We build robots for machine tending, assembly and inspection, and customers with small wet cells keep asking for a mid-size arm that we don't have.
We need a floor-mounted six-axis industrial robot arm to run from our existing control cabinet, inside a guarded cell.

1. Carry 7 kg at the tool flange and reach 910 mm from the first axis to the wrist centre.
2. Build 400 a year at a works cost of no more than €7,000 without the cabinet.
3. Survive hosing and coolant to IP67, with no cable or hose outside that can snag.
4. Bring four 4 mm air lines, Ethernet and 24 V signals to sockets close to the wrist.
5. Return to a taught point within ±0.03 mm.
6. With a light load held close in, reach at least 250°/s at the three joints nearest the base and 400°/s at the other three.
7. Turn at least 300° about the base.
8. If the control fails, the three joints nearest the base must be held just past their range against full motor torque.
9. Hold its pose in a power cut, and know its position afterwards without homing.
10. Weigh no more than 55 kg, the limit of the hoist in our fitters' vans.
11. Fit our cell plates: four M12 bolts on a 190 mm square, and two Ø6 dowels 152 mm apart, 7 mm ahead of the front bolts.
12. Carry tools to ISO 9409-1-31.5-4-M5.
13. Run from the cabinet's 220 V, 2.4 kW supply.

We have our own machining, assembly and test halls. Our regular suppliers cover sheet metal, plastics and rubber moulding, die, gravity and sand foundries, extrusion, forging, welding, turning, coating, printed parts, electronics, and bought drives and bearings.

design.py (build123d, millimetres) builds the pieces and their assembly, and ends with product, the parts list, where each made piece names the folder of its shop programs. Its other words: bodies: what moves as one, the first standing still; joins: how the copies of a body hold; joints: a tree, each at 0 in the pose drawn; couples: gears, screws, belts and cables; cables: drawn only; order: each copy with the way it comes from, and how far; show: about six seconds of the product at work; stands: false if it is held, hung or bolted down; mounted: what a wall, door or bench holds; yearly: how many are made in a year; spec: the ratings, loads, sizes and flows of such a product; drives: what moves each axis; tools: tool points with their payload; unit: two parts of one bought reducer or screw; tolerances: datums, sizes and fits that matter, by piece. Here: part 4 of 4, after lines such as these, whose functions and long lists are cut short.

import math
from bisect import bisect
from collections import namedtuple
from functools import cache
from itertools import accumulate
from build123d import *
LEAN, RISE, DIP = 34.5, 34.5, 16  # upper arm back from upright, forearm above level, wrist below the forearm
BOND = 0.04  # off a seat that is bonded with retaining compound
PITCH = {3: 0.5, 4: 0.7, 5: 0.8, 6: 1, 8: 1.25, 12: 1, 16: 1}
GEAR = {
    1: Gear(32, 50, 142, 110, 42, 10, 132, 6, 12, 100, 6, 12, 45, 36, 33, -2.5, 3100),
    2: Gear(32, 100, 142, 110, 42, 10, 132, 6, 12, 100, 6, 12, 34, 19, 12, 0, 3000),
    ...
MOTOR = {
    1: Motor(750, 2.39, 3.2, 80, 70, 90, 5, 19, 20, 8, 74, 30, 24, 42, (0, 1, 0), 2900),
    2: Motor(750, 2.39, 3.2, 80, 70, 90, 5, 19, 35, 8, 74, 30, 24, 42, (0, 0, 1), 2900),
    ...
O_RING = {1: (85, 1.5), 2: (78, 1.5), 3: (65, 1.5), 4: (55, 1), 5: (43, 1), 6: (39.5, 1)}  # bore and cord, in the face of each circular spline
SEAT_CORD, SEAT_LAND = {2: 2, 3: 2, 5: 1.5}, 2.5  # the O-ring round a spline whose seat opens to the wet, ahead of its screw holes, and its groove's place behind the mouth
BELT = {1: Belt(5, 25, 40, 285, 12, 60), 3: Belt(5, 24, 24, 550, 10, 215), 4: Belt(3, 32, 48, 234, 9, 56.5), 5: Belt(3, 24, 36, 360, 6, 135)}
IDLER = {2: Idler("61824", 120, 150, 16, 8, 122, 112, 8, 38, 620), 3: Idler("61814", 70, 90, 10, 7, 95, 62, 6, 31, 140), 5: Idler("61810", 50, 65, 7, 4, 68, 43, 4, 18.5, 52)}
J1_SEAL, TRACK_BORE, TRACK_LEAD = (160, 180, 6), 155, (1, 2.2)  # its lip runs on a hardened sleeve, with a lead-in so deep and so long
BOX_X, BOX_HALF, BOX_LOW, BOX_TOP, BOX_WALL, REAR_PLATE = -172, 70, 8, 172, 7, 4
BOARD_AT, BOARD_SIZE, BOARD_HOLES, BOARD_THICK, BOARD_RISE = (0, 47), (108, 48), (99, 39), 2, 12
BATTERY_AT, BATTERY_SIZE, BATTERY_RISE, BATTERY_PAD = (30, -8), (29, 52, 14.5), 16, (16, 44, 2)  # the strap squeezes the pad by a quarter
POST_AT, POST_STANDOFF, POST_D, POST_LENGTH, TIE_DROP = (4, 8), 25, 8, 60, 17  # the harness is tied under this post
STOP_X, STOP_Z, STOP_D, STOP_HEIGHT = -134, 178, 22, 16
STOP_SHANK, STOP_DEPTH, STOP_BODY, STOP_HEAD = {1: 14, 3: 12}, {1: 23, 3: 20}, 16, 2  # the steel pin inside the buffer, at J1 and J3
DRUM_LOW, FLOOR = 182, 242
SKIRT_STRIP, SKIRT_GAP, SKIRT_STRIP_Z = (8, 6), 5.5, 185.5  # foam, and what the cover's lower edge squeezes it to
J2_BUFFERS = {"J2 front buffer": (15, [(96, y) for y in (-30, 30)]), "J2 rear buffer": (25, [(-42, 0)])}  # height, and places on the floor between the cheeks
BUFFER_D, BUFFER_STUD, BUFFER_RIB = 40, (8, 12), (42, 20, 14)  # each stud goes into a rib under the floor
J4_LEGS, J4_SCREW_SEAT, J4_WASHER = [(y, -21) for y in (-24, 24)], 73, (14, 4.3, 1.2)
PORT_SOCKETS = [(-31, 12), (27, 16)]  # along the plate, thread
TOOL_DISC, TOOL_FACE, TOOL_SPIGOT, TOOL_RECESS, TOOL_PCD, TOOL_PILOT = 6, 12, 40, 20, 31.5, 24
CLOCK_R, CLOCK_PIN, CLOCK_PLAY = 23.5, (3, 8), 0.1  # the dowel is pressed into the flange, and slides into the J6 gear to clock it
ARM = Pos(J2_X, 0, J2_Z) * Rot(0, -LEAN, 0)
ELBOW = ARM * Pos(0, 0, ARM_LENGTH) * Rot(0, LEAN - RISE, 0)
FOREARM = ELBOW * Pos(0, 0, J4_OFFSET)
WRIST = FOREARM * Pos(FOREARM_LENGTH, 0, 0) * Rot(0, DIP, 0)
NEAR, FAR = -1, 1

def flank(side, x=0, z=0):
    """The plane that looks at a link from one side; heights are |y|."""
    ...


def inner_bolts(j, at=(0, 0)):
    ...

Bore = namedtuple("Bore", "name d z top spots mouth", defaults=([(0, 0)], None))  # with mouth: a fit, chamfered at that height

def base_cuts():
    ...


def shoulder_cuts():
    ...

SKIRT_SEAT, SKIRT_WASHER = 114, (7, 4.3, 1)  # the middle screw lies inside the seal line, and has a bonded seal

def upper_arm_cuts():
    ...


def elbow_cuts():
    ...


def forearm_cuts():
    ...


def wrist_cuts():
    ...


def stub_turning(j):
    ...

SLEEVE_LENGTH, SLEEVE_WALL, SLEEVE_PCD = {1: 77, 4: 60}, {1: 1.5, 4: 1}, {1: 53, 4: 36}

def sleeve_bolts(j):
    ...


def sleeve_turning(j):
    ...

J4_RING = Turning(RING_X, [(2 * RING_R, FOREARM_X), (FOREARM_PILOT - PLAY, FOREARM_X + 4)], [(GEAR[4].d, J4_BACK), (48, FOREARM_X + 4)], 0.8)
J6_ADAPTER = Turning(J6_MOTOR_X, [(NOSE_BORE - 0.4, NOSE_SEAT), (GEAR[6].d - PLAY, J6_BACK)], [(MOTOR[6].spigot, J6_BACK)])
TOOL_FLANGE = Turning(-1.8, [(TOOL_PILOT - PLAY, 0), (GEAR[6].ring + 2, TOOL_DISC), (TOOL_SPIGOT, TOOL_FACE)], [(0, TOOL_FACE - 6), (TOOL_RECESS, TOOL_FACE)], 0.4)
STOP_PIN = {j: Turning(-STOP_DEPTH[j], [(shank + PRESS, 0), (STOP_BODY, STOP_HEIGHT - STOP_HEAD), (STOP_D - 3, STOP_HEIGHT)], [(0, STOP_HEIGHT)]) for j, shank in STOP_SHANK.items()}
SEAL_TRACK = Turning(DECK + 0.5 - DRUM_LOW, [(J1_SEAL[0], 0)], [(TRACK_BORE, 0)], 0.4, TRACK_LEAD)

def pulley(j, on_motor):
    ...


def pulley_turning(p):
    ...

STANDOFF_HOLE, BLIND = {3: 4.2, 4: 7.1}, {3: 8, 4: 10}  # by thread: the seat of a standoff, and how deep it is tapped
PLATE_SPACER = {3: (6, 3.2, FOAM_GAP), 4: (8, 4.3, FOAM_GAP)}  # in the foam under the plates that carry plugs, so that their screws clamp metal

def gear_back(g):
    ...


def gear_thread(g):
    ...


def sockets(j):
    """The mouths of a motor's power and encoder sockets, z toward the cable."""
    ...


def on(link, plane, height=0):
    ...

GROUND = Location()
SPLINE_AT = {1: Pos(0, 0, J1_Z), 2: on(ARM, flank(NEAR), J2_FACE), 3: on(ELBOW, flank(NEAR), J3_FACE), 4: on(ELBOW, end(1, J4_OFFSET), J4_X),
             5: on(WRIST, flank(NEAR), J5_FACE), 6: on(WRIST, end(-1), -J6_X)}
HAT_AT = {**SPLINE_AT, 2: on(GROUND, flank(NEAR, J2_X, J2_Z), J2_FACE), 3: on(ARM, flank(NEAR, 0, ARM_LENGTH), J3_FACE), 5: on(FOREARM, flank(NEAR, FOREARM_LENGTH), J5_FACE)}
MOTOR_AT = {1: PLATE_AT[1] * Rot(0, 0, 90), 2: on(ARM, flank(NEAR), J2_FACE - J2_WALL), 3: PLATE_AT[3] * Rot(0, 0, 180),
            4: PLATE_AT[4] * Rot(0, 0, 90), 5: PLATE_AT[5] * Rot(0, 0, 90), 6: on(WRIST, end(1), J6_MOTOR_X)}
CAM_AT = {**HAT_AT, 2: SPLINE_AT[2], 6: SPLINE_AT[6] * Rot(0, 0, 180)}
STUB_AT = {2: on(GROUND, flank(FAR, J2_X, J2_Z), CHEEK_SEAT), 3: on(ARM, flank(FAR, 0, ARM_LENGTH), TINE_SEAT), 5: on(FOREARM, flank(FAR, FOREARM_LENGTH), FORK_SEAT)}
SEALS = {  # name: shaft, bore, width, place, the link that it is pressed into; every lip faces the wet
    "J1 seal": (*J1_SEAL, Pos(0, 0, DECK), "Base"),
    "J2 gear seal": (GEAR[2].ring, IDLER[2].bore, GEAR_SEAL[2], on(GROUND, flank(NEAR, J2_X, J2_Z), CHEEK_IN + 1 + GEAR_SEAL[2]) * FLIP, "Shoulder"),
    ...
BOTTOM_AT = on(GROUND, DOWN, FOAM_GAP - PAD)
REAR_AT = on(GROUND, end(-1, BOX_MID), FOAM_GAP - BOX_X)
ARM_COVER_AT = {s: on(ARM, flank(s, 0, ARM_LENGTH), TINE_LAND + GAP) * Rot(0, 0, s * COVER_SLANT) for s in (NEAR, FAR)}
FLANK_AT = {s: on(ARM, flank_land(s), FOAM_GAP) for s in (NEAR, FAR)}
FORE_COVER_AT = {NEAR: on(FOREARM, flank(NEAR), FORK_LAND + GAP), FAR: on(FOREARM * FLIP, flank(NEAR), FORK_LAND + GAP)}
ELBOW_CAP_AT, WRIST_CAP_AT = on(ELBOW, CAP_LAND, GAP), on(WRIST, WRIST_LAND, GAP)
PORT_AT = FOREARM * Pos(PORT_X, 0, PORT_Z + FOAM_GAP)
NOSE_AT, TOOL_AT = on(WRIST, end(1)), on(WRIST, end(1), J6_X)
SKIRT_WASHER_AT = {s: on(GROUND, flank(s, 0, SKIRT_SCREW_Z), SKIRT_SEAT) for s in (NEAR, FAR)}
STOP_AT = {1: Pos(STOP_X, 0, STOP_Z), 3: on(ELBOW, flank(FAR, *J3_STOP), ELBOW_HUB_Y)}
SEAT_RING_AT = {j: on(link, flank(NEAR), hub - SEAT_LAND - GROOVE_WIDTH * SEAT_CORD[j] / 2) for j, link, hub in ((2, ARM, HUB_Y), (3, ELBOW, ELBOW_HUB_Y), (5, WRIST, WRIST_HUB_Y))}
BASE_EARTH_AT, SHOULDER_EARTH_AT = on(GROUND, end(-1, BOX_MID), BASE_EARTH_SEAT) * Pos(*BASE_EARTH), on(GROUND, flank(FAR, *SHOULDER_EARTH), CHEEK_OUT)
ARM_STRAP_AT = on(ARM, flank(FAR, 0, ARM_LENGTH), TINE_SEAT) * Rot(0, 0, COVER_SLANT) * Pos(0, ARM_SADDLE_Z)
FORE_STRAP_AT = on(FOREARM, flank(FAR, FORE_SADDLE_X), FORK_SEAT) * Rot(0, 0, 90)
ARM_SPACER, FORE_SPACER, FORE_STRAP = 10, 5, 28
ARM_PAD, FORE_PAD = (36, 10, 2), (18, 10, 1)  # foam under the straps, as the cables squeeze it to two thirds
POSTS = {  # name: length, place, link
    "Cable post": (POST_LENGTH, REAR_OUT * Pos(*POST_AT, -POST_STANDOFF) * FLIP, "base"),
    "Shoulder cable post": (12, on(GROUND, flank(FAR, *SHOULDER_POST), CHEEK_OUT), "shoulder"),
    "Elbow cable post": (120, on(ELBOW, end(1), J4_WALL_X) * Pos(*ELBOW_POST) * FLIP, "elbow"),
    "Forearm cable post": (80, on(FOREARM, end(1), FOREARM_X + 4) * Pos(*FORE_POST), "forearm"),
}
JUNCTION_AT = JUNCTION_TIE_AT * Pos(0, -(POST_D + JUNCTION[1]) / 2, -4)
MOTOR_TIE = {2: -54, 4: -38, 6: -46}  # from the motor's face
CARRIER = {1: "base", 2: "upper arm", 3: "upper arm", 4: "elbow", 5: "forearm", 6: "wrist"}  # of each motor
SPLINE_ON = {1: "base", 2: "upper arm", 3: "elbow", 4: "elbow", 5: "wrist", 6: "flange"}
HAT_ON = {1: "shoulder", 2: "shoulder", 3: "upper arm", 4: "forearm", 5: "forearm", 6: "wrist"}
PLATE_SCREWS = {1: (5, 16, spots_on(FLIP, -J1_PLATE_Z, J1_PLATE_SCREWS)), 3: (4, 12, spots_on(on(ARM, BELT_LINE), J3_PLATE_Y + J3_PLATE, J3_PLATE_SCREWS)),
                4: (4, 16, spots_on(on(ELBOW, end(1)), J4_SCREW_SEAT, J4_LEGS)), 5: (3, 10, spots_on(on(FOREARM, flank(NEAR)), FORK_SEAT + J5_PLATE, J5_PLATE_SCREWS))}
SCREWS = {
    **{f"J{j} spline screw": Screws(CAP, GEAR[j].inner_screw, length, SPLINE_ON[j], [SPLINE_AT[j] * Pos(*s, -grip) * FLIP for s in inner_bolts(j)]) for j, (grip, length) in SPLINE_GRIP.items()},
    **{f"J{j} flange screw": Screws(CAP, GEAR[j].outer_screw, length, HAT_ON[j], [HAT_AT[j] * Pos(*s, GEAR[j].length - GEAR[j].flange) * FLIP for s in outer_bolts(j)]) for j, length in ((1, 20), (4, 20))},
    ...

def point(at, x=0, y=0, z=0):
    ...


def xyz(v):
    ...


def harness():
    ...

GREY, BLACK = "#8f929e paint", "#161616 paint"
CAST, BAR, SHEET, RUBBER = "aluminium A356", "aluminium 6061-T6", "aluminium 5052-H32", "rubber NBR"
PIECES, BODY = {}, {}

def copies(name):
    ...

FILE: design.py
def listed(name, bodies, entry):
    PIECES[name] = entry
    BODY.update({f"{name}-{k + 1}": body for k, body in enumerate([bodies] if isinstance(bodies, str) else bodies)})


def made(name, bodies, material, finish):
    listed(name, bodies, {"folder": name.lower().replace(" ", "_"), "material": material, "finish": finish})


def bought(name, bodies, what, **more):
    listed(name, bodies, {"bought": what, **more})


def thread(male, d, spot, low, high):
    return {"male": male, "d": d, "pitch": PITCH[d], "from": [*xyz(spot), low], "to": [*xyz(spot), high]}


made("Base", "base", CAST, BLACK)
made("Bottom cover", "base", "steel DC01", BLACK)
made("Connector plate", "base", SHEET, BLACK)
made("Encoder battery board", "base", "FR4", "green plastic")  # its lamp is for service, and is seen with the connector plate drawn out
for name, body in (("Shoulder", "shoulder"), ("Shoulder cover right", "shoulder"), ("Shoulder cover left", "shoulder"), ("Upper arm", "upper arm"), ("Arm cover right", "upper arm"),
                   ("Arm cover left", "upper arm"), ("Elbow", "elbow"), ("Elbow cap", "elbow"), ("Forearm", "forearm"), ("Forearm cover", ["forearm"] * 2), ("Wrist body", "wrist"), ("Wrist cap", "wrist")):
    made(name, body, CAST, GREY)
made("Side plate", ["upper arm"] * 2, "steel DC01", GREY)
made("Port plate", "forearm", SHEET, GREY)
made("J4 ring", "forearm", BAR, GREY)
made("J4 motor bracket", "elbow", BAR, "aluminium")
made("J6 motor adapter", "wrist", BAR, "aluminium")
made("J6 nose ring", "wrist", "stainless steel 303", "polished stainless steel")
made("Tool flange", "flange", "stainless steel 303", "polished stainless steel")
made("J1 stop pin", "base", "mild steel S235", "zinc steel")
made("J1 seal track", "shoulder", "stainless steel 420", "stainless steel")
for name, body in (("Battery strap", "base"), ("Arm cable strap", "upper arm"), ("Forearm cable strap", "forearm")):
    made(name, body, SHEET, "aluminium")
for name, bodies in (("Shoulder", ["shoulder"] * 2), ("Arm", ["upper arm"] * 2), ("Elbow", "elbow"), ("Forearm", ["forearm"] * 2), ("Wrist", "wrist")):
    made(name + " gasket", bodies, RUBBER, "#55565c rubber")
for name, bodies in (("Bottom gasket", "base"), ("Box gasket", "base"), ("Side gasket", ["upper arm"] * 2), ("Port gasket", "forearm"), ("Tunnel grommet", "shoulder")):
    made(name, bodies, "foam", "#55565c rubber")  # closed-cell EPDM, as all foam here

INPUT = {j: f"J{j} input" if j in BELT else f"J{j} rotor" for j in GEAR}
for j, g in GEAR.items():
    m = MOTOR[j]
    gear = f"strain wave gear reducer size {g.size}, {g.ratio}:1, sealed hat-type unit with cross roller bearing, for J{j}"
    motor = f"AC servo motor {m.watts} W 220 V, {m.frame} frame, keyed shaft {m.shaft} x {m.reach}, {m.torque} N m, 6000 rpm, 24 V brake {m.holding} N m, 23-bit absolute encoder, for J{j}"
    steel = {"material": "steel", "finish": "steel"}
    bought(f"J{j} circular spline", SPLINE_ON[j], gear, **steel, grams=0.48 * g.grams, threads=[thread(False, g.inner_screw, s, 0, gear_thread(g)) for s in inner_bolts(j)])
    bought(f"J{j} flexspline", HAT_ON[j], gear, **steel, grams=0.3 * g.grams,
           threads=[thread(False, 3, s, g.length, g.length - gear_back(g)) for s in sleeve_bolts(j)] if j in SLEEVE_PCD else [])
    bought(f"J{j} wave generator", INPUT[j], gear, **steel, grams=0.22 * g.grams)
    bought(f"J{j} O-ring", SPLINE_ON[j], "ORING {}x{}".format(*O_RING[j]))
    bought(f"J{j} motor stator", CARRIER[j], motor, material="steel", finish="black paint", grams=0.55 * m.grams)
    bought(f"J{j} motor rotor", f"J{j} rotor", motor, **steel, grams=0.22 * m.grams)
    bought(f"J{j} brake", CARRIER[j], motor, material="steel", finish="dark grey paint", grams=0.19 * m.grams)
    bought(f"J{j} encoder", CARRIER[j], motor, material="PBT-GF30", finish="red plastic", grams=0.04 * m.grams)
    bought(f"J{j} plug", CARRIER[j], f"keyed 6-pole power and brake plug for {m.frame} frame servo motors, 250 V {15 if m.frame > 40 else 5} A", material="PBT-GF30", finish="black plastic", grams=4)
    bought(f"J{j} encoder plug", CARRIER[j], f"keyed 7-pole encoder plug for {m.frame} frame servo motors, 30 V 1 A", material="PBT-GF30", finish="grey plastic", grams=4)
for j, cord in SEAT_CORD.items():
    bought(f"J{j} seat O-ring", SPLINE_ON[j], f"ORING {GEAR[j].ring}x{cord}")
bought("J6 clocking dowel", "flange", "ISO2338 {}x{}".format(*CLOCK_PIN))
PULLEYS = {j: ("J3 pulley-1", "J3 pulley-2") if b.driver == b.driven else (f"J{j} motor pulley-1", f"J{j} gear pulley-1") for j, b in BELT.items()}
for j, b in BELT.items():
    if b.driver == b.driven:
        made(f"J{j} pulley", [f"J{j} rotor", INPUT[j]], BAR, "aluminium")
    else:
        made(f"J{j} motor pulley", f"J{j} rotor", BAR, "aluminium")
        made(f"J{j} gear pulley", INPUT[j], BAR, "aluminium")
    if j != 4:
        made(f"J{j} motor plate", CARRIER[j], "mild steel S235", "zinc steel")
    bought(f"J{j} belt", CARRIER[j], f"toothed belt HTD {b.length}-{b.pitch}M-{b.width}, {b.pitch} mm pitch", material="rubber", finish="black rubber")
    if j != 4:
        bought(f"J{j} tension washer", [CARRIER[j]] * len(PLATE_SCREWS[j][2]), f"ISO7089 M{PLATE_SCREWS[j][0]}")
for name, body, size in (("J4 tension washer", "elbow", J4_WASHER), ("Shoulder cover washer", "shoulder", SKIRT_WASHER)):  # these lie outside
    bought(name, [body] * 2, "bonded seal washer {} x {} x {}, with NBR lip".format(*size), material="stainless steel", finish="steel")
for j in SLEEVE_PCD:
    made(f"J{j} cable sleeve", HAT_ON[j], BAR, "aluminium")
for j, b in IDLER.items():
    made(f"J{j} idle stub", HAT_ON[j], "steel C45", "nickel")
    for ring, body in (("inner", HAT_ON[j]), ("outer", SPLINE_ON[j])):
        bought(f"J{j} bearing {ring} ring", body, f"deep groove ball bearing {b.name}-2RS, {b.d} x {b.outer} x {b.width}", material="steel", finish="steel", grams=b.grams / 2)
for name, (d, outer, width, _, link) in SEALS.items():  # slim sections, which a seal maker turns to order
    bought(name, BODY[link + "-1"], f"radial shaft seal {d} x {outer} x {width}, NBR", material=RUBBER, finish="black rubber")
for name, s in SCREWS.items():  # all go in with medium thread lock, which also seals the holes that are tapped right through
    bought(name, [s.body] * len(s.places), f"{s.standard} M{s.d}x{s.length}", finish="blackened steel")
INLET_NAME = "heavy-duty connector size 10B, bulkhead housing with two levers, modular pin insert with 20 contacts 500 V 16 A and 36 contacts 32 V 4 A, IP67"
bought("Connector", "base", INLET_NAME, material="aluminium", finish="#b5ab98 paint", grams=190)
bought("Connector lever", ["base"] * 2, INLET_NAME, material="stainless steel", finish="nickel", grams=35)
for name, body in (("Base air fitting", "base"), ("Forearm air fitting", "forearm")):
    bought(name, [body] * 4, "push-in bulkhead air fitting, M5, for 4 mm tube", material="brass", finish="nickel", grams=6, threads=[thread(True, 5, (0, 0), 0, -8)])
for name, (_, d), what in zip(("Ethernet socket", "Signal socket"), PORT_SOCKETS, ("4-pole, D-coded", "8-pole")):
    bought(name, "forearm", f"M{d} panel socket, {what}, 60 V 1.5 A, with screw cap, IP67", material="brass", finish="nickel", grams=2 * d, threads=[thread(True, d, (0, 0), 0, -7)])
bought("Earth lead", "base", "earth lead 4 mm2 with two ring lugs", material="copper", finish="nickel", grams=6)  # the plate is bare of paint under both lugs
bought("Earth nut", "base", "ISO4032 M5")
bought("Earth lug", ["base"] * 4 + ["shoulder"], "crimp ring terminal M5 for 2.5 mm2", material="copper", finish="nickel", grams=1)
STANDOFFS = {"Board standoff": (4, 3, REAR_PLATE + BOARD_RISE), "Battery standoff": (2, 3, REAR_PLATE + BATTERY_RISE), "Post standoff": (1, 4, POST_STANDOFF)}
for name, (count, d, length) in STANDOFFS.items():
    bought(name, ["base"] * count, f"blind self-clinching standoff M{d} x {length}", material="stainless steel", finish="blackened steel", threads=[thread(False, d, (0, 0), length, length - BLIND[d])])
for name, (length, _, body) in POSTS.items():
    bought(name, body, f"round spacer {POST_D} x {length} with M4 stud", material="stainless steel", finish="stainless steel", threads=[thread(True, 4, (0, 0), 0, -8)])
TIES = {  # name: length, and what each copy goes round
    "Cable tie": (160, ["Cable post"]), "Shoulder cable tie": (160, ["Shoulder cable post"]), "Harness connector tie": (160, ["Elbow cable post"]),
    "Bundle tie": (160, ["Elbow cable post", "Elbow cable post", "Forearm cable post"]), **{f"J{j} motor tie": (360 if j == 2 else 290, [f"J{j} motor stator"]) for j in MOTOR_TIE}}
for name, (length, holders) in TIES.items():
    bought(name, [BODY[holder + "-1"] for holder in holders], f"cable tie 4.8 x {length}, heat-stabilised", material="PA6", finish="black plastic", grams=length / 160)
bought("Harness connector", "elbow", "in-line modular connector, keyed, with 12 contacts 250 V 5 A, 26 contacts 32 V 1.5 A and 4 air couplings, plug and socket", material="PBT-GF30", finish="black plastic", grams=28)
bought("Cap tether", "forearm", "rubber tether for the caps of an M12 and an M16 socket", material="rubber", finish="black rubber", grams=1)
bought("Backup battery", "base", "encoder backup battery 3.6 V 5.2 Ah, two primary ER14505 cells with leads", material="steel", finish="purple plastic", grams=40)
bought("Battery pad", "base", "self-adhesive foam pad {} x {} x {}".format(*BATTERY_PAD), material="foam", finish="black rubber", grams=0.3)
for name, body, (length, width, squeezed) in (("Arm strap pad", "upper arm", ARM_PAD), ("Forearm strap pad", "forearm", FORE_PAD)):
    bought(name, body, f"self-adhesive foam pad {length} x {width} x {1.5 * squeezed:g}", material="foam", finish="black rubber", grams=0.2)
bought("Skirt strip", ["shoulder"] * 2, "self-adhesive closed-cell EPDM foam strip {} x {}".format(*SKIRT_STRIP), material="foam", finish="black rubber", grams=0.6)
made("J3 stop pin", "elbow", "mild steel S235", "zinc steel")
for j in STOP_PIN:
    bought(f"J{j} stop buffer", SPLINE_ON[j], f"polyurethane buffer sleeve {STOP_D} x {STOP_BODY} x {STOP_HEIGHT - STOP_HEAD}, 90 Shore A", material="TPU", finish="black plastic", grams=3.5)
for name, (height, spots) in J2_BUFFERS.items():  # with thread lock, as the screws
    bought(name, ["shoulder"] * len(spots), "polyurethane stop buffer {} x {}, 90 Shore A, on a steel plate with stud M{} x {}".format(BUFFER_D, height, *BUFFER_STUD),
           material="TPU", finish="black plastic", grams=20 + 1.5 * height, threads=[thread(True, BUFFER_STUD[0], (0, 0), 0, -BUFFER_STUD[1])])
for name, body, d in (("Connector plate spacer", "base", 4), ("Port plate spacer", "forearm", 3)):
    bought(name, [body] * 4, "spacer {} x {} x {}".format(*PLATE_SPACER[d]), material="stainless steel", finish="steel")
bought("Arm strap spacer", ["upper arm"] * 2, f"spacer 8 x 4.3 x {ARM_SPACER}", material="aluminium", finish="aluminium")
bought("Forearm strap spacer", ["forearm"] * 2, f"spacer 6 x 3.2 x {FORE_SPACER}", material="aluminium", finish="aluminium")


# ---------------------------------------------------------------- order of assembly
def axis_of(at, way=1):
    return [round(c, 6) for c in (point(at, z=way) - at.position)]


def put(names, at=GROUND, way=1, travel=60):
    """A step: the pieces (or copies, or a group) come in against that place's z."""
    names = [names] if isinstance(names, str) else names
    return {"put": [copy for n in names for copy in copies(n) or [n]], "from": axis_of(at, way), "travel": travel}


def fasten(*names):
    """The steps that drive these screws, one for each direction."""
    steps = {}
    for name in names:
        s = SCREWS[name]
        for copy, at in zip(copies(name), s.places):
            steps.setdefault((name, *(round(c, 3) + 0 for c in axis_of(at))), {"put": [], "from": axis_of(at), "travel": s.length + 12})["put"].append(copy)
    return list(steps.values())


def group(name, *steps):
    return {"group": name, "steps": [{"put": steps[0]["put"]}, *steps[1:]]}


def gear_unit(j):
    """A gear with what is fitted to it on the bench."""
    steps = [put([f"J{j} circular spline", f"J{j} flexspline", f"J{j} wave generator"]), put(f"J{j} O-ring", SPLINE_AT[j], -1, 45)]
    if j in BELT:
        steps += [put(PULLEYS[j][1], CAM_AT[j], -1 if GEAR[j].front else 1, 30), *fasten(f"J{j} gear set screw")]
    if j in SLEEVE_PCD:
        steps += [put(f"J{j} cable sleeve", HAT_AT[j], 1, 90), *fasten(f"J{j} sleeve screw")]
    return group(f"J{j} gear", *steps)


def motor_unit(j):
    steps = [put([f"J{j} motor stator", f"J{j} motor rotor", f"J{j} brake", f"J{j} encoder"]), put([f"J{j} plug", f"J{j} encoder plug"], MOTOR_AT[j] * sockets(j)[0], 1, 12)]
    if j != 2:
        steps += [put({4: "J4 motor bracket", 6: "J6 motor adapter"}.get(j, f"J{j} motor plate"), MOTOR_AT[j], 1, 30), *fasten(f"J{j} motor screw")]
    if j in BELT:
        steps += [put(PULLEYS[j][0], MOTOR_AT[j], 1, 30), *fasten(f"J{j} motor set screw")]
    return group(f"J{j} motor", *steps)


def belt_stage(j, way, travel):
    return [motor_unit(j), put(f"@J{j} motor", MOTOR_AT[j], way, travel),
            {"put": [f"J{j} belt-1"], "in_place": "wound"},  # the endless belt is looped over both pulleys while the motor is pushed toward the gear
            put(f"J{j} tension washer", PLATE_SCREWS[j][2][0], 1, 20), *fasten(f"J{j} tension screw")]


def idle_bearing(j):
    return [put([f"J{j} bearing inner ring", f"J{j} bearing outer ring"], STUB_AT[j], 1, 60), put(f"J{j} idle seal", STUB_AT[j], 1, 50)]


def fork_joint(j):
    """The gear goes in through the near cheek, and is screwed to the inner link through the far one."""
    return [put(f"J{j} gear seal", HAT_AT[j], 1, 45), gear_unit(j), put(f"@J{j} gear", HAT_AT[j], 1, 70), *fasten(f"J{j} flange screw", f"J{j} spline screw")]


def idle_stub(j):
    return [put(f"J{j} idle stub", STUB_AT[j], 1, 80), *fasten(f"J{j} stub screw")]


def stop_pin(j):
    return [group(f"J{j} stop", put(f"J{j} stop pin"), put(f"J{j} stop buffer", STOP_AT[j], -1, 40)), put(f"@J{j} stop", STOP_AT[j], 1, 40)]


def lid(gasket, cover, at, travel=40, spacers=None):
    return [put(name, at, 1, travel) for name in (gasket, spacers, cover) if name]


def tie(*names):
    return [{"put": [copy], "in_place": "tied"} for name in names for copy in copies(name) or [name]]


ORDER = [
    {"put": ["Base-1"]}, put("J1 seal"), *stop_pin(1),
    group("shoulder", put("Shoulder"), put(list(J2_BUFFERS), GROUND, 1, 30), put("J1 seal track", GROUND, -1, 20), gear_unit(1), put("@J1 gear", GROUND, -1, 70), *fasten("J1 flange screw")),
    put("@shoulder", GROUND, 1, 80), *fasten("J1 spline screw"), *belt_stage(1, -1, 170),
    group("upper arm", put("Upper arm"), put("J2 seat O-ring", SEAT_RING_AT[2], 1, 20), *idle_bearing(2)),
    put("@upper arm", ARM, 1, 220), *fork_joint(2), motor_unit(2), put("@J2 motor", MOTOR_AT[2], -1, 140), *fasten("J2 motor screw"), *idle_stub(2),
    group("elbow", put("Elbow"), put("J3 seat O-ring", SEAT_RING_AT[3], 1, 20), put("J4 seal", SPLINE_AT[4]), *stop_pin(3)),
    put("@elbow", ARM, 1, 200), *fork_joint(3), *idle_bearing(3), *idle_stub(3), *belt_stage(3, 1, 150),
    group("forearm", put("Forearm"), group("J4 ring", put("J4 ring"), put("Forearm cable post", HAT_AT[4], 1, 20)), put("@J4 ring", HAT_AT[4], -1, 100),
          gear_unit(4), put("@J4 gear", HAT_AT[4], -1, 40), *fasten("J4 flange screw"),
          group("wrist", put("Wrist body"), put("J5 seat O-ring", SEAT_RING_AT[5], 1, 20), *lid("Wrist gasket", "Wrist cap", WRIST_CAP_AT), *fasten("Wrist cap screw")),
          put("@wrist", HAT_AT[4], 1, 120), *fork_joint(5), *idle_bearing(5), *idle_stub(5), *belt_stage(5, 1, 120),
          # The forearm's harness goes in on the bench. Its J6 pair is drawn through the J5 stub and out of the nose, and is plugged and tied to the motor there.
          motor_unit(6), put("@J6 motor", NOSE_AT, 1, 120), *tie("J6 motor tie", "Bundle tie-3"), gear_unit(6), put("@J6 gear", NOSE_AT, 1, 40), put("J6 nose ring", NOSE_AT), *fasten("J6 flange screw"),
          group("tool flange", put("Tool flange"), put("J6 clocking dowel", NOSE_AT, -1, 20)), put("@tool flange", NOSE_AT), *fasten("J6 spline screw"),
          put("Forearm air fitting", FOREARM, 1, 25)),
    put("@forearm", HAT_AT[4], 1, 80), *fasten("J4 spline screw"), *belt_stage(4, -1, 170),
    # The arm's harness is drawn through here, with every cover and both side plates still off; the contacts go into the harness connector last.
    put("Elbow cable post", POSTS["Elbow cable post"][1], 1, 150), put("Harness connector", JUNCTION_AT, -1, 80), put("Tunnel grommet", flank(FAR).location, 1, 30),
    put(["Shoulder cable post", "Earth lug-5"], flank(FAR).location, 1, 30), *fasten("Shoulder earth screw"),
    *tie("Harness connector tie", "Bundle tie-1", "Bundle tie-2", "J4 motor tie", "J2 motor tie", "Shoulder cable tie"),
    *[step for name, at in (("Arm", ARM_STRAP_AT), ("Forearm", FORE_STRAP_AT)) for step in (
        put(f"{name} strap spacer", at), group(f"{name} strap", put(f"{name} cable strap"), put(f"{name} strap pad", at, -1, 20)), put(f"@{name} strap", at), *fasten(f"{name} strap screw"))],
    *[step for k, s in ((1, NEAR), (2, FAR)) for step in lid(f"Side gasket-{k}", f"Side plate-{k}", FLANK_AT[s], 50)], *fasten("Side plate screw"),
    group("ports", put("Port plate"), put(["Ethernet socket", "Signal socket"], PORT_AT, 1, 25), put("Cap tether", PORT_AT, 1, 20)),
    *lid("Port gasket", "@ports", PORT_AT, spacers="Port plate spacer"), *fasten("Port plate screw"),
    put("Earth lug-3", BASE_EARTH_AT), put("Earth lug-4", BASE_EARTH_AT), *fasten("Base earth screw"),
    group("connector plate", put("Connector plate"), put(list(STANDOFFS), REAR_AT, 1, 30), put(["Connector", "Connector lever"], REAR_AT, 1, 30), *fasten("Connector screw"),
          put("Base air fitting", REAR_AT, 1, 25), put("Earth lead", REAR_AT), *fasten("Earth screw"), put("Earth lug-1", REAR_AT, -1, 20), put("Earth lug-2", REAR_AT, -1, 20), put("Earth nut", REAR_AT, -1, 20),
          put("Encoder battery board", REAR_AT, -1), *fasten("Board screw"), put("Battery pad", REAR_AT, -1), put("Backup battery", REAR_AT, -1), put("Battery strap", REAR_AT, -1), *fasten("Battery screw"),
          put("Cable post", REAR_AT, -1, 20), *tie("Cable tie")),
    *lid("Box gasket", "@connector plate", REAR_AT, 100, "Connector plate spacer"), *fasten("Connector plate screw"),
    *lid("Bottom gasket", "Bottom cover", BOTTOM_AT), *fasten("Bottom cover screw"),
    *[step for k, s, hand in ((1, NEAR, "right"), (2, FAR, "left")) for step in (
        put(f"Skirt strip-{k}", flank(s).location), *lid(f"Shoulder gasket-{k}", f"Shoulder cover {hand}", flank(s).location, 70), put(f"Shoulder cover washer-{k}", SKIRT_WASHER_AT[s], 1, 20),
        *lid(f"Arm gasket-{k}", f"Arm cover {hand}", ARM_COVER_AT[s]),
        *lid(f"Forearm gasket-{k}", f"Forearm cover-{k}", FORE_COVER_AT[s]))],
    *fasten("Shoulder cover screw", "Shoulder skirt screw", "Arm cover screw", "Arm cover end screw", "Forearm cover screw"),
    *lid("Elbow gasket", "Elbow cap", ELBOW_CAP_AT), *fasten("Elbow cap screw"),
]

# ---------------------------------------------------------------- axes
LINKS = ["base", "shoulder", "upper arm", "elbow", "forearm", "wrist", "flange"]
AXIS = {1: SPLINE_AT[1], 2: on(ARM, flank(FAR)), 3: on(ELBOW, flank(FAR)), 4: SPLINE_AT[4], 5: on(WRIST, flank(FAR)), 6: TOOL_AT}
RANGE = {1: (-170, 170), 2: (-75, 110), 3: (-120, 50), 4: (-160, 160), 5: (-120, 120), 6: (-360, 360)}  # the controller's limits, from upper arm upright and forearm level
POSE = {1: 0, 2: -LEAN, 3: LEAN - RISE, 4: 0, 5: DIP, 6: 0}
RATIO = {1: -50, 2: 100, 3: 81, 4: -50, 5: 51, 6: 51}  # turns of the wave generator on its carrier, by which ring is held
# N m lasting and at peak, degrees a second: the lower of what the motor gives through belt and gear, and what the gear bears.
# The speeds are each axis's highest. The controller lowers them with load and reach: J1 to 300 with 7 kg stretched out, where J2 then holds 300 N m.
RATING = {1: (99, 281, 450), 2: (178, 433, 288), 3: (77, 178, 410), 4: (33, 73, 458), 5: (17, 44, 470), 6: (7, 23, 700)}


def hinge(name, parent, child, j, at, **more):
    return {"name": name, "type": "hinge", "on": parent, "moves": child, "at": xyz(at.position), "axis": axis_of(AXIS[j]), **more}


def seats(sides):
    """A link's gear, bearing and seal seats are held to H7."""
    fits = [(side.plane, cut) for side in sides for cut in side.cuts if isinstance(cut, Bore) and cut.mouth is not None]
    return {"general": "ISO 2768-mK", "features": [{"at": xyz(plane.from_local_coords((*cut.spots[0], (cut.z + cut.mouth) / 2))), "d": cut.d, "size": "H7", "ra": 1.6} for plane, cut in fits]}


def turned_fits(t, outside, inside, ra=1.6):
    """The fits of a turned piece, by the number of the step."""
    features = [{"at": [0, 0, ((steps[k - 1][1] if k else t.start) + steps[k][1]) / 2], "d": steps[k][0], "size": size, "ra": ra}
                for steps, sizes in ((t.outside, outside), (t.inside, inside)) for k, size in sizes.items()]
    return {"general": "ISO 2768-mK", "features": features}


TOLERANCES = {
    **{name: seats(cuts()) for name, cuts in (("Base", base_cuts), ("Shoulder", shoulder_cuts), ("Upper arm", upper_arm_cuts), ("Elbow", elbow_cuts), ("Forearm", forearm_cuts), ("Wrist body", wrist_cuts))},
    **{f"J{j} idle stub": turned_fits(stub_turning(j), {0: "h6", 1: "h7"}, {}, ra=0.8) for j in IDLER},
    **{f"J{j} cable sleeve": turned_fits(sleeve_turning(j), {0: "h9", 1: "h7"}, {}) for j in SLEEVE_PCD},
    **{copy.rpartition("-")[0]: turned_fits(pulley_turning(pulley(j, not k)), {}, {0: "H7"}) for j in BELT for k, copy in enumerate(PULLEYS[j])},
    "J1 seal track": turned_fits(SEAL_TRACK, {0: "h9"}, {0: "H8"}, ra=0.4),
    **{f"J{j} stop pin": turned_fits(pin, {0: "h6"}, {}) for j, pin in STOP_PIN.items()},
    "J4 ring": turned_fits(J4_RING, {1: "h7"}, {0: "H7"}),
    "J6 motor adapter": turned_fits(J6_ADAPTER, {1: "h7"}, {0: "H7"}),
    "Tool flange": turned_fits(TOOL_FLANGE, {0: "h7", 2: "h8"}, {1: "H7"}),
}
TOLERANCES["Shoulder"]["features"].append({"at": [0, 0, DRUM_LOW - 3], "d": TRACK_BORE - BOND, "size": "h8", "ra": 3.2})

product = {
    "name": "Six-axis industrial robot arm, 7 kg payload, 910 mm reach",
    "yearly": 400,
    "pieces": PIECES,
    "bodies": {body: [copy for copy in BODY if BODY[copy] == body] for body in dict.fromkeys([*LINKS, *BODY.values()])},

    "joins": [
        *[[name + "-1", link + "-1", "press"] for name, (*_, link) in SEALS.items()],
        # Retaining compound: a stub slides into its bearing, so that the gear's bearing alone sets the link's place.
        *[[f"J{j} bearing inner ring-1", f"J{j} idle stub-1", "glue"] for j in IDLER], ["J1 seal track-1", "Shoulder-1", "glue"],
        ["J1 stop pin-1", "Base-1", "press"], ["J3 stop pin-1", "Elbow-1", "press"], ["J6 clocking dowel-1", "Tool flange-1", "press"],
        *[[f"J{j} bearing outer ring-1", SEALS[f"J{j} idle seal"][4] + "-1", "press"] for j in IDLER],
        *[[copy, "Connector plate-1", "press"] for name in STANDOFFS for copy in copies(name)],  # clinched: the plate flows under the flush head, and the shank has no interference
        *[[f"J{j} {name}-1", f"J{j} brake-1", "press"] for j in MOTOR for name in ("plug", "encoder plug")],  # the plugs also latch
        # Pads and strips are self-adhesive; the grommet is held by contact glue.
        *[[pad, base + "-1", "glue"] for pad, base in (("Battery pad-1", "Connector plate"), ("Arm strap pad-1", "Arm cable strap"), ("Forearm strap pad-1", "Forearm cable strap"),
                                                       ("Skirt strip-1", "Shoulder"), ("Skirt strip-2", "Shoulder"), ("Tunnel grommet-1", "Shoulder"))],
        *[[copy, holder + "-1", "tie"] for name, (_, holders) in TIES.items() for copy, holder in zip(copies(name), holders)], ["Harness connector tie-1", "Harness connector-1", "tie"],
        # Screws hold these metal faces together; the bond is flange sealant, which keeps water out and parts for service
        *[[a + "-1", b + "-1", "glue"] for a, b in (("J2 idle stub", "Shoulder"), ("J3 idle stub", "Upper arm"), ("J5 idle stub", "Forearm"), ("J4 ring", "J4 flexspline"), ("J4 ring", "Forearm"),
                                                    ("J6 motor adapter", "J6 flexspline"), ("J6 motor adapter", "Wrist body"))],
    ],
    "joints": [
        *[hinge(f"J{j}", LINKS[j - 1], LINKS[j], j, AXIS[j], range=[limit - POSE[j] for limit in RANGE[j]]) for j in AXIS],
        *[hinge(f"J{j} input", CARRIER[j], f"J{j} input", j, CAM_AT[j]) for j in BELT],
        *[hinge(f"J{j} rotor", CARRIER[j], f"J{j} rotor", j, MOTOR_AT[j]) for j in MOTOR],
    ],
    "couples": [
        *[{"follows": INPUT[j], "drive": f"J{j}", "ratio": RATIO[j], "between": [f"J{j} wave generator-1", f"J{j} {'flexspline' if j in (1, 2, 4) else 'circular spline'}-1"], "unit": True} for j in GEAR],
        *[{"follows": f"J{j} rotor", "drive": INPUT[j], "between": list(PULLEYS[j]), "belt": f"J{j} belt-1"} for j in BELT],
    ],
    # The brakes are spring-applied and hold every axis without power; J1, J2 and J3 also have padded stops, just past their ranges.
    "drives": [{"joint": f"J{j}", "by": [f"J{j} motor stator-1", f"J{j} motor rotor-1"], "rated": rated, "peak": peak, "speed": speed, "brake": True} for j, (rated, peak, speed) in RATING.items()],
    "tools": [{"on": "Tool flange-1", "at": xyz(point(TOOL_AT, z=TOOL_FACE)), "payload_kg": 7}],
    # Supply rails, all from the controller's cabinet through the base connector; its two-channel stop circuit cuts the drives and drops the brakes.
    #   220 V three-phase from six servo drives: J1 and J2 4.4 A (13 A peak), J3 2.6 A (8 A), J4 1.5 A (5 A), J5 and J6 1.1 A (3.3 A); one orange cable, with an earth core, to each motor's power plug
    #   24 V from six brake outputs, 0.5 A each: a pair in the same orange cable
    #   5 V, 0.9 A, and six RS-485 pairs from the drives' encoder inputs: the thick green cable to the board, then one green cable to each encoder plug
    #   3.6 V, 0.5 mA, from the backup battery: red and black leads to the board, then a pair in each green cable
    #   24 V, 1.5 A user signals and Ethernet: two grey cables to the forearm's sockets; four blue air tubes, 6 bar, to its fittings
    #   Earth: yellow leads from the connector to the plate's stud, the base and the shoulder; each link beyond has a motor's earth core, through that motor's bare seat
    "cables": harness(),
    "order": ORDER,
    "show": [
        {"move": {"J1": -40, "J2": 70, "J3": 10, "J5": 30}, "seconds": 1.3},
        {"move": {"J2": 88, "J3": 6, "J5": 16, "J6": 90}, "seconds": 0.7},
        {"move": {"J2": 45, "J3": -10, "J5": 55}, "seconds": 0.8},
        {"move": {"J1": 135, "J2": 70, "J3": -35, "J4": 90, "J5": -70, "J6": -270}, "seconds": 1.7},
        {"move": {"J1": 0, "J2": 0, "J3": 0, "J4": 0, "J5": 0, "J6": 0}, "seconds": 1.5},
    ],
    "tolerances": TOLERANCES,
    "stands": False,
    "mounted": ["Base-1"],
    "spec": {"grams": 50000, "volts": 220, "watts": 2400, "ip": 67},
}
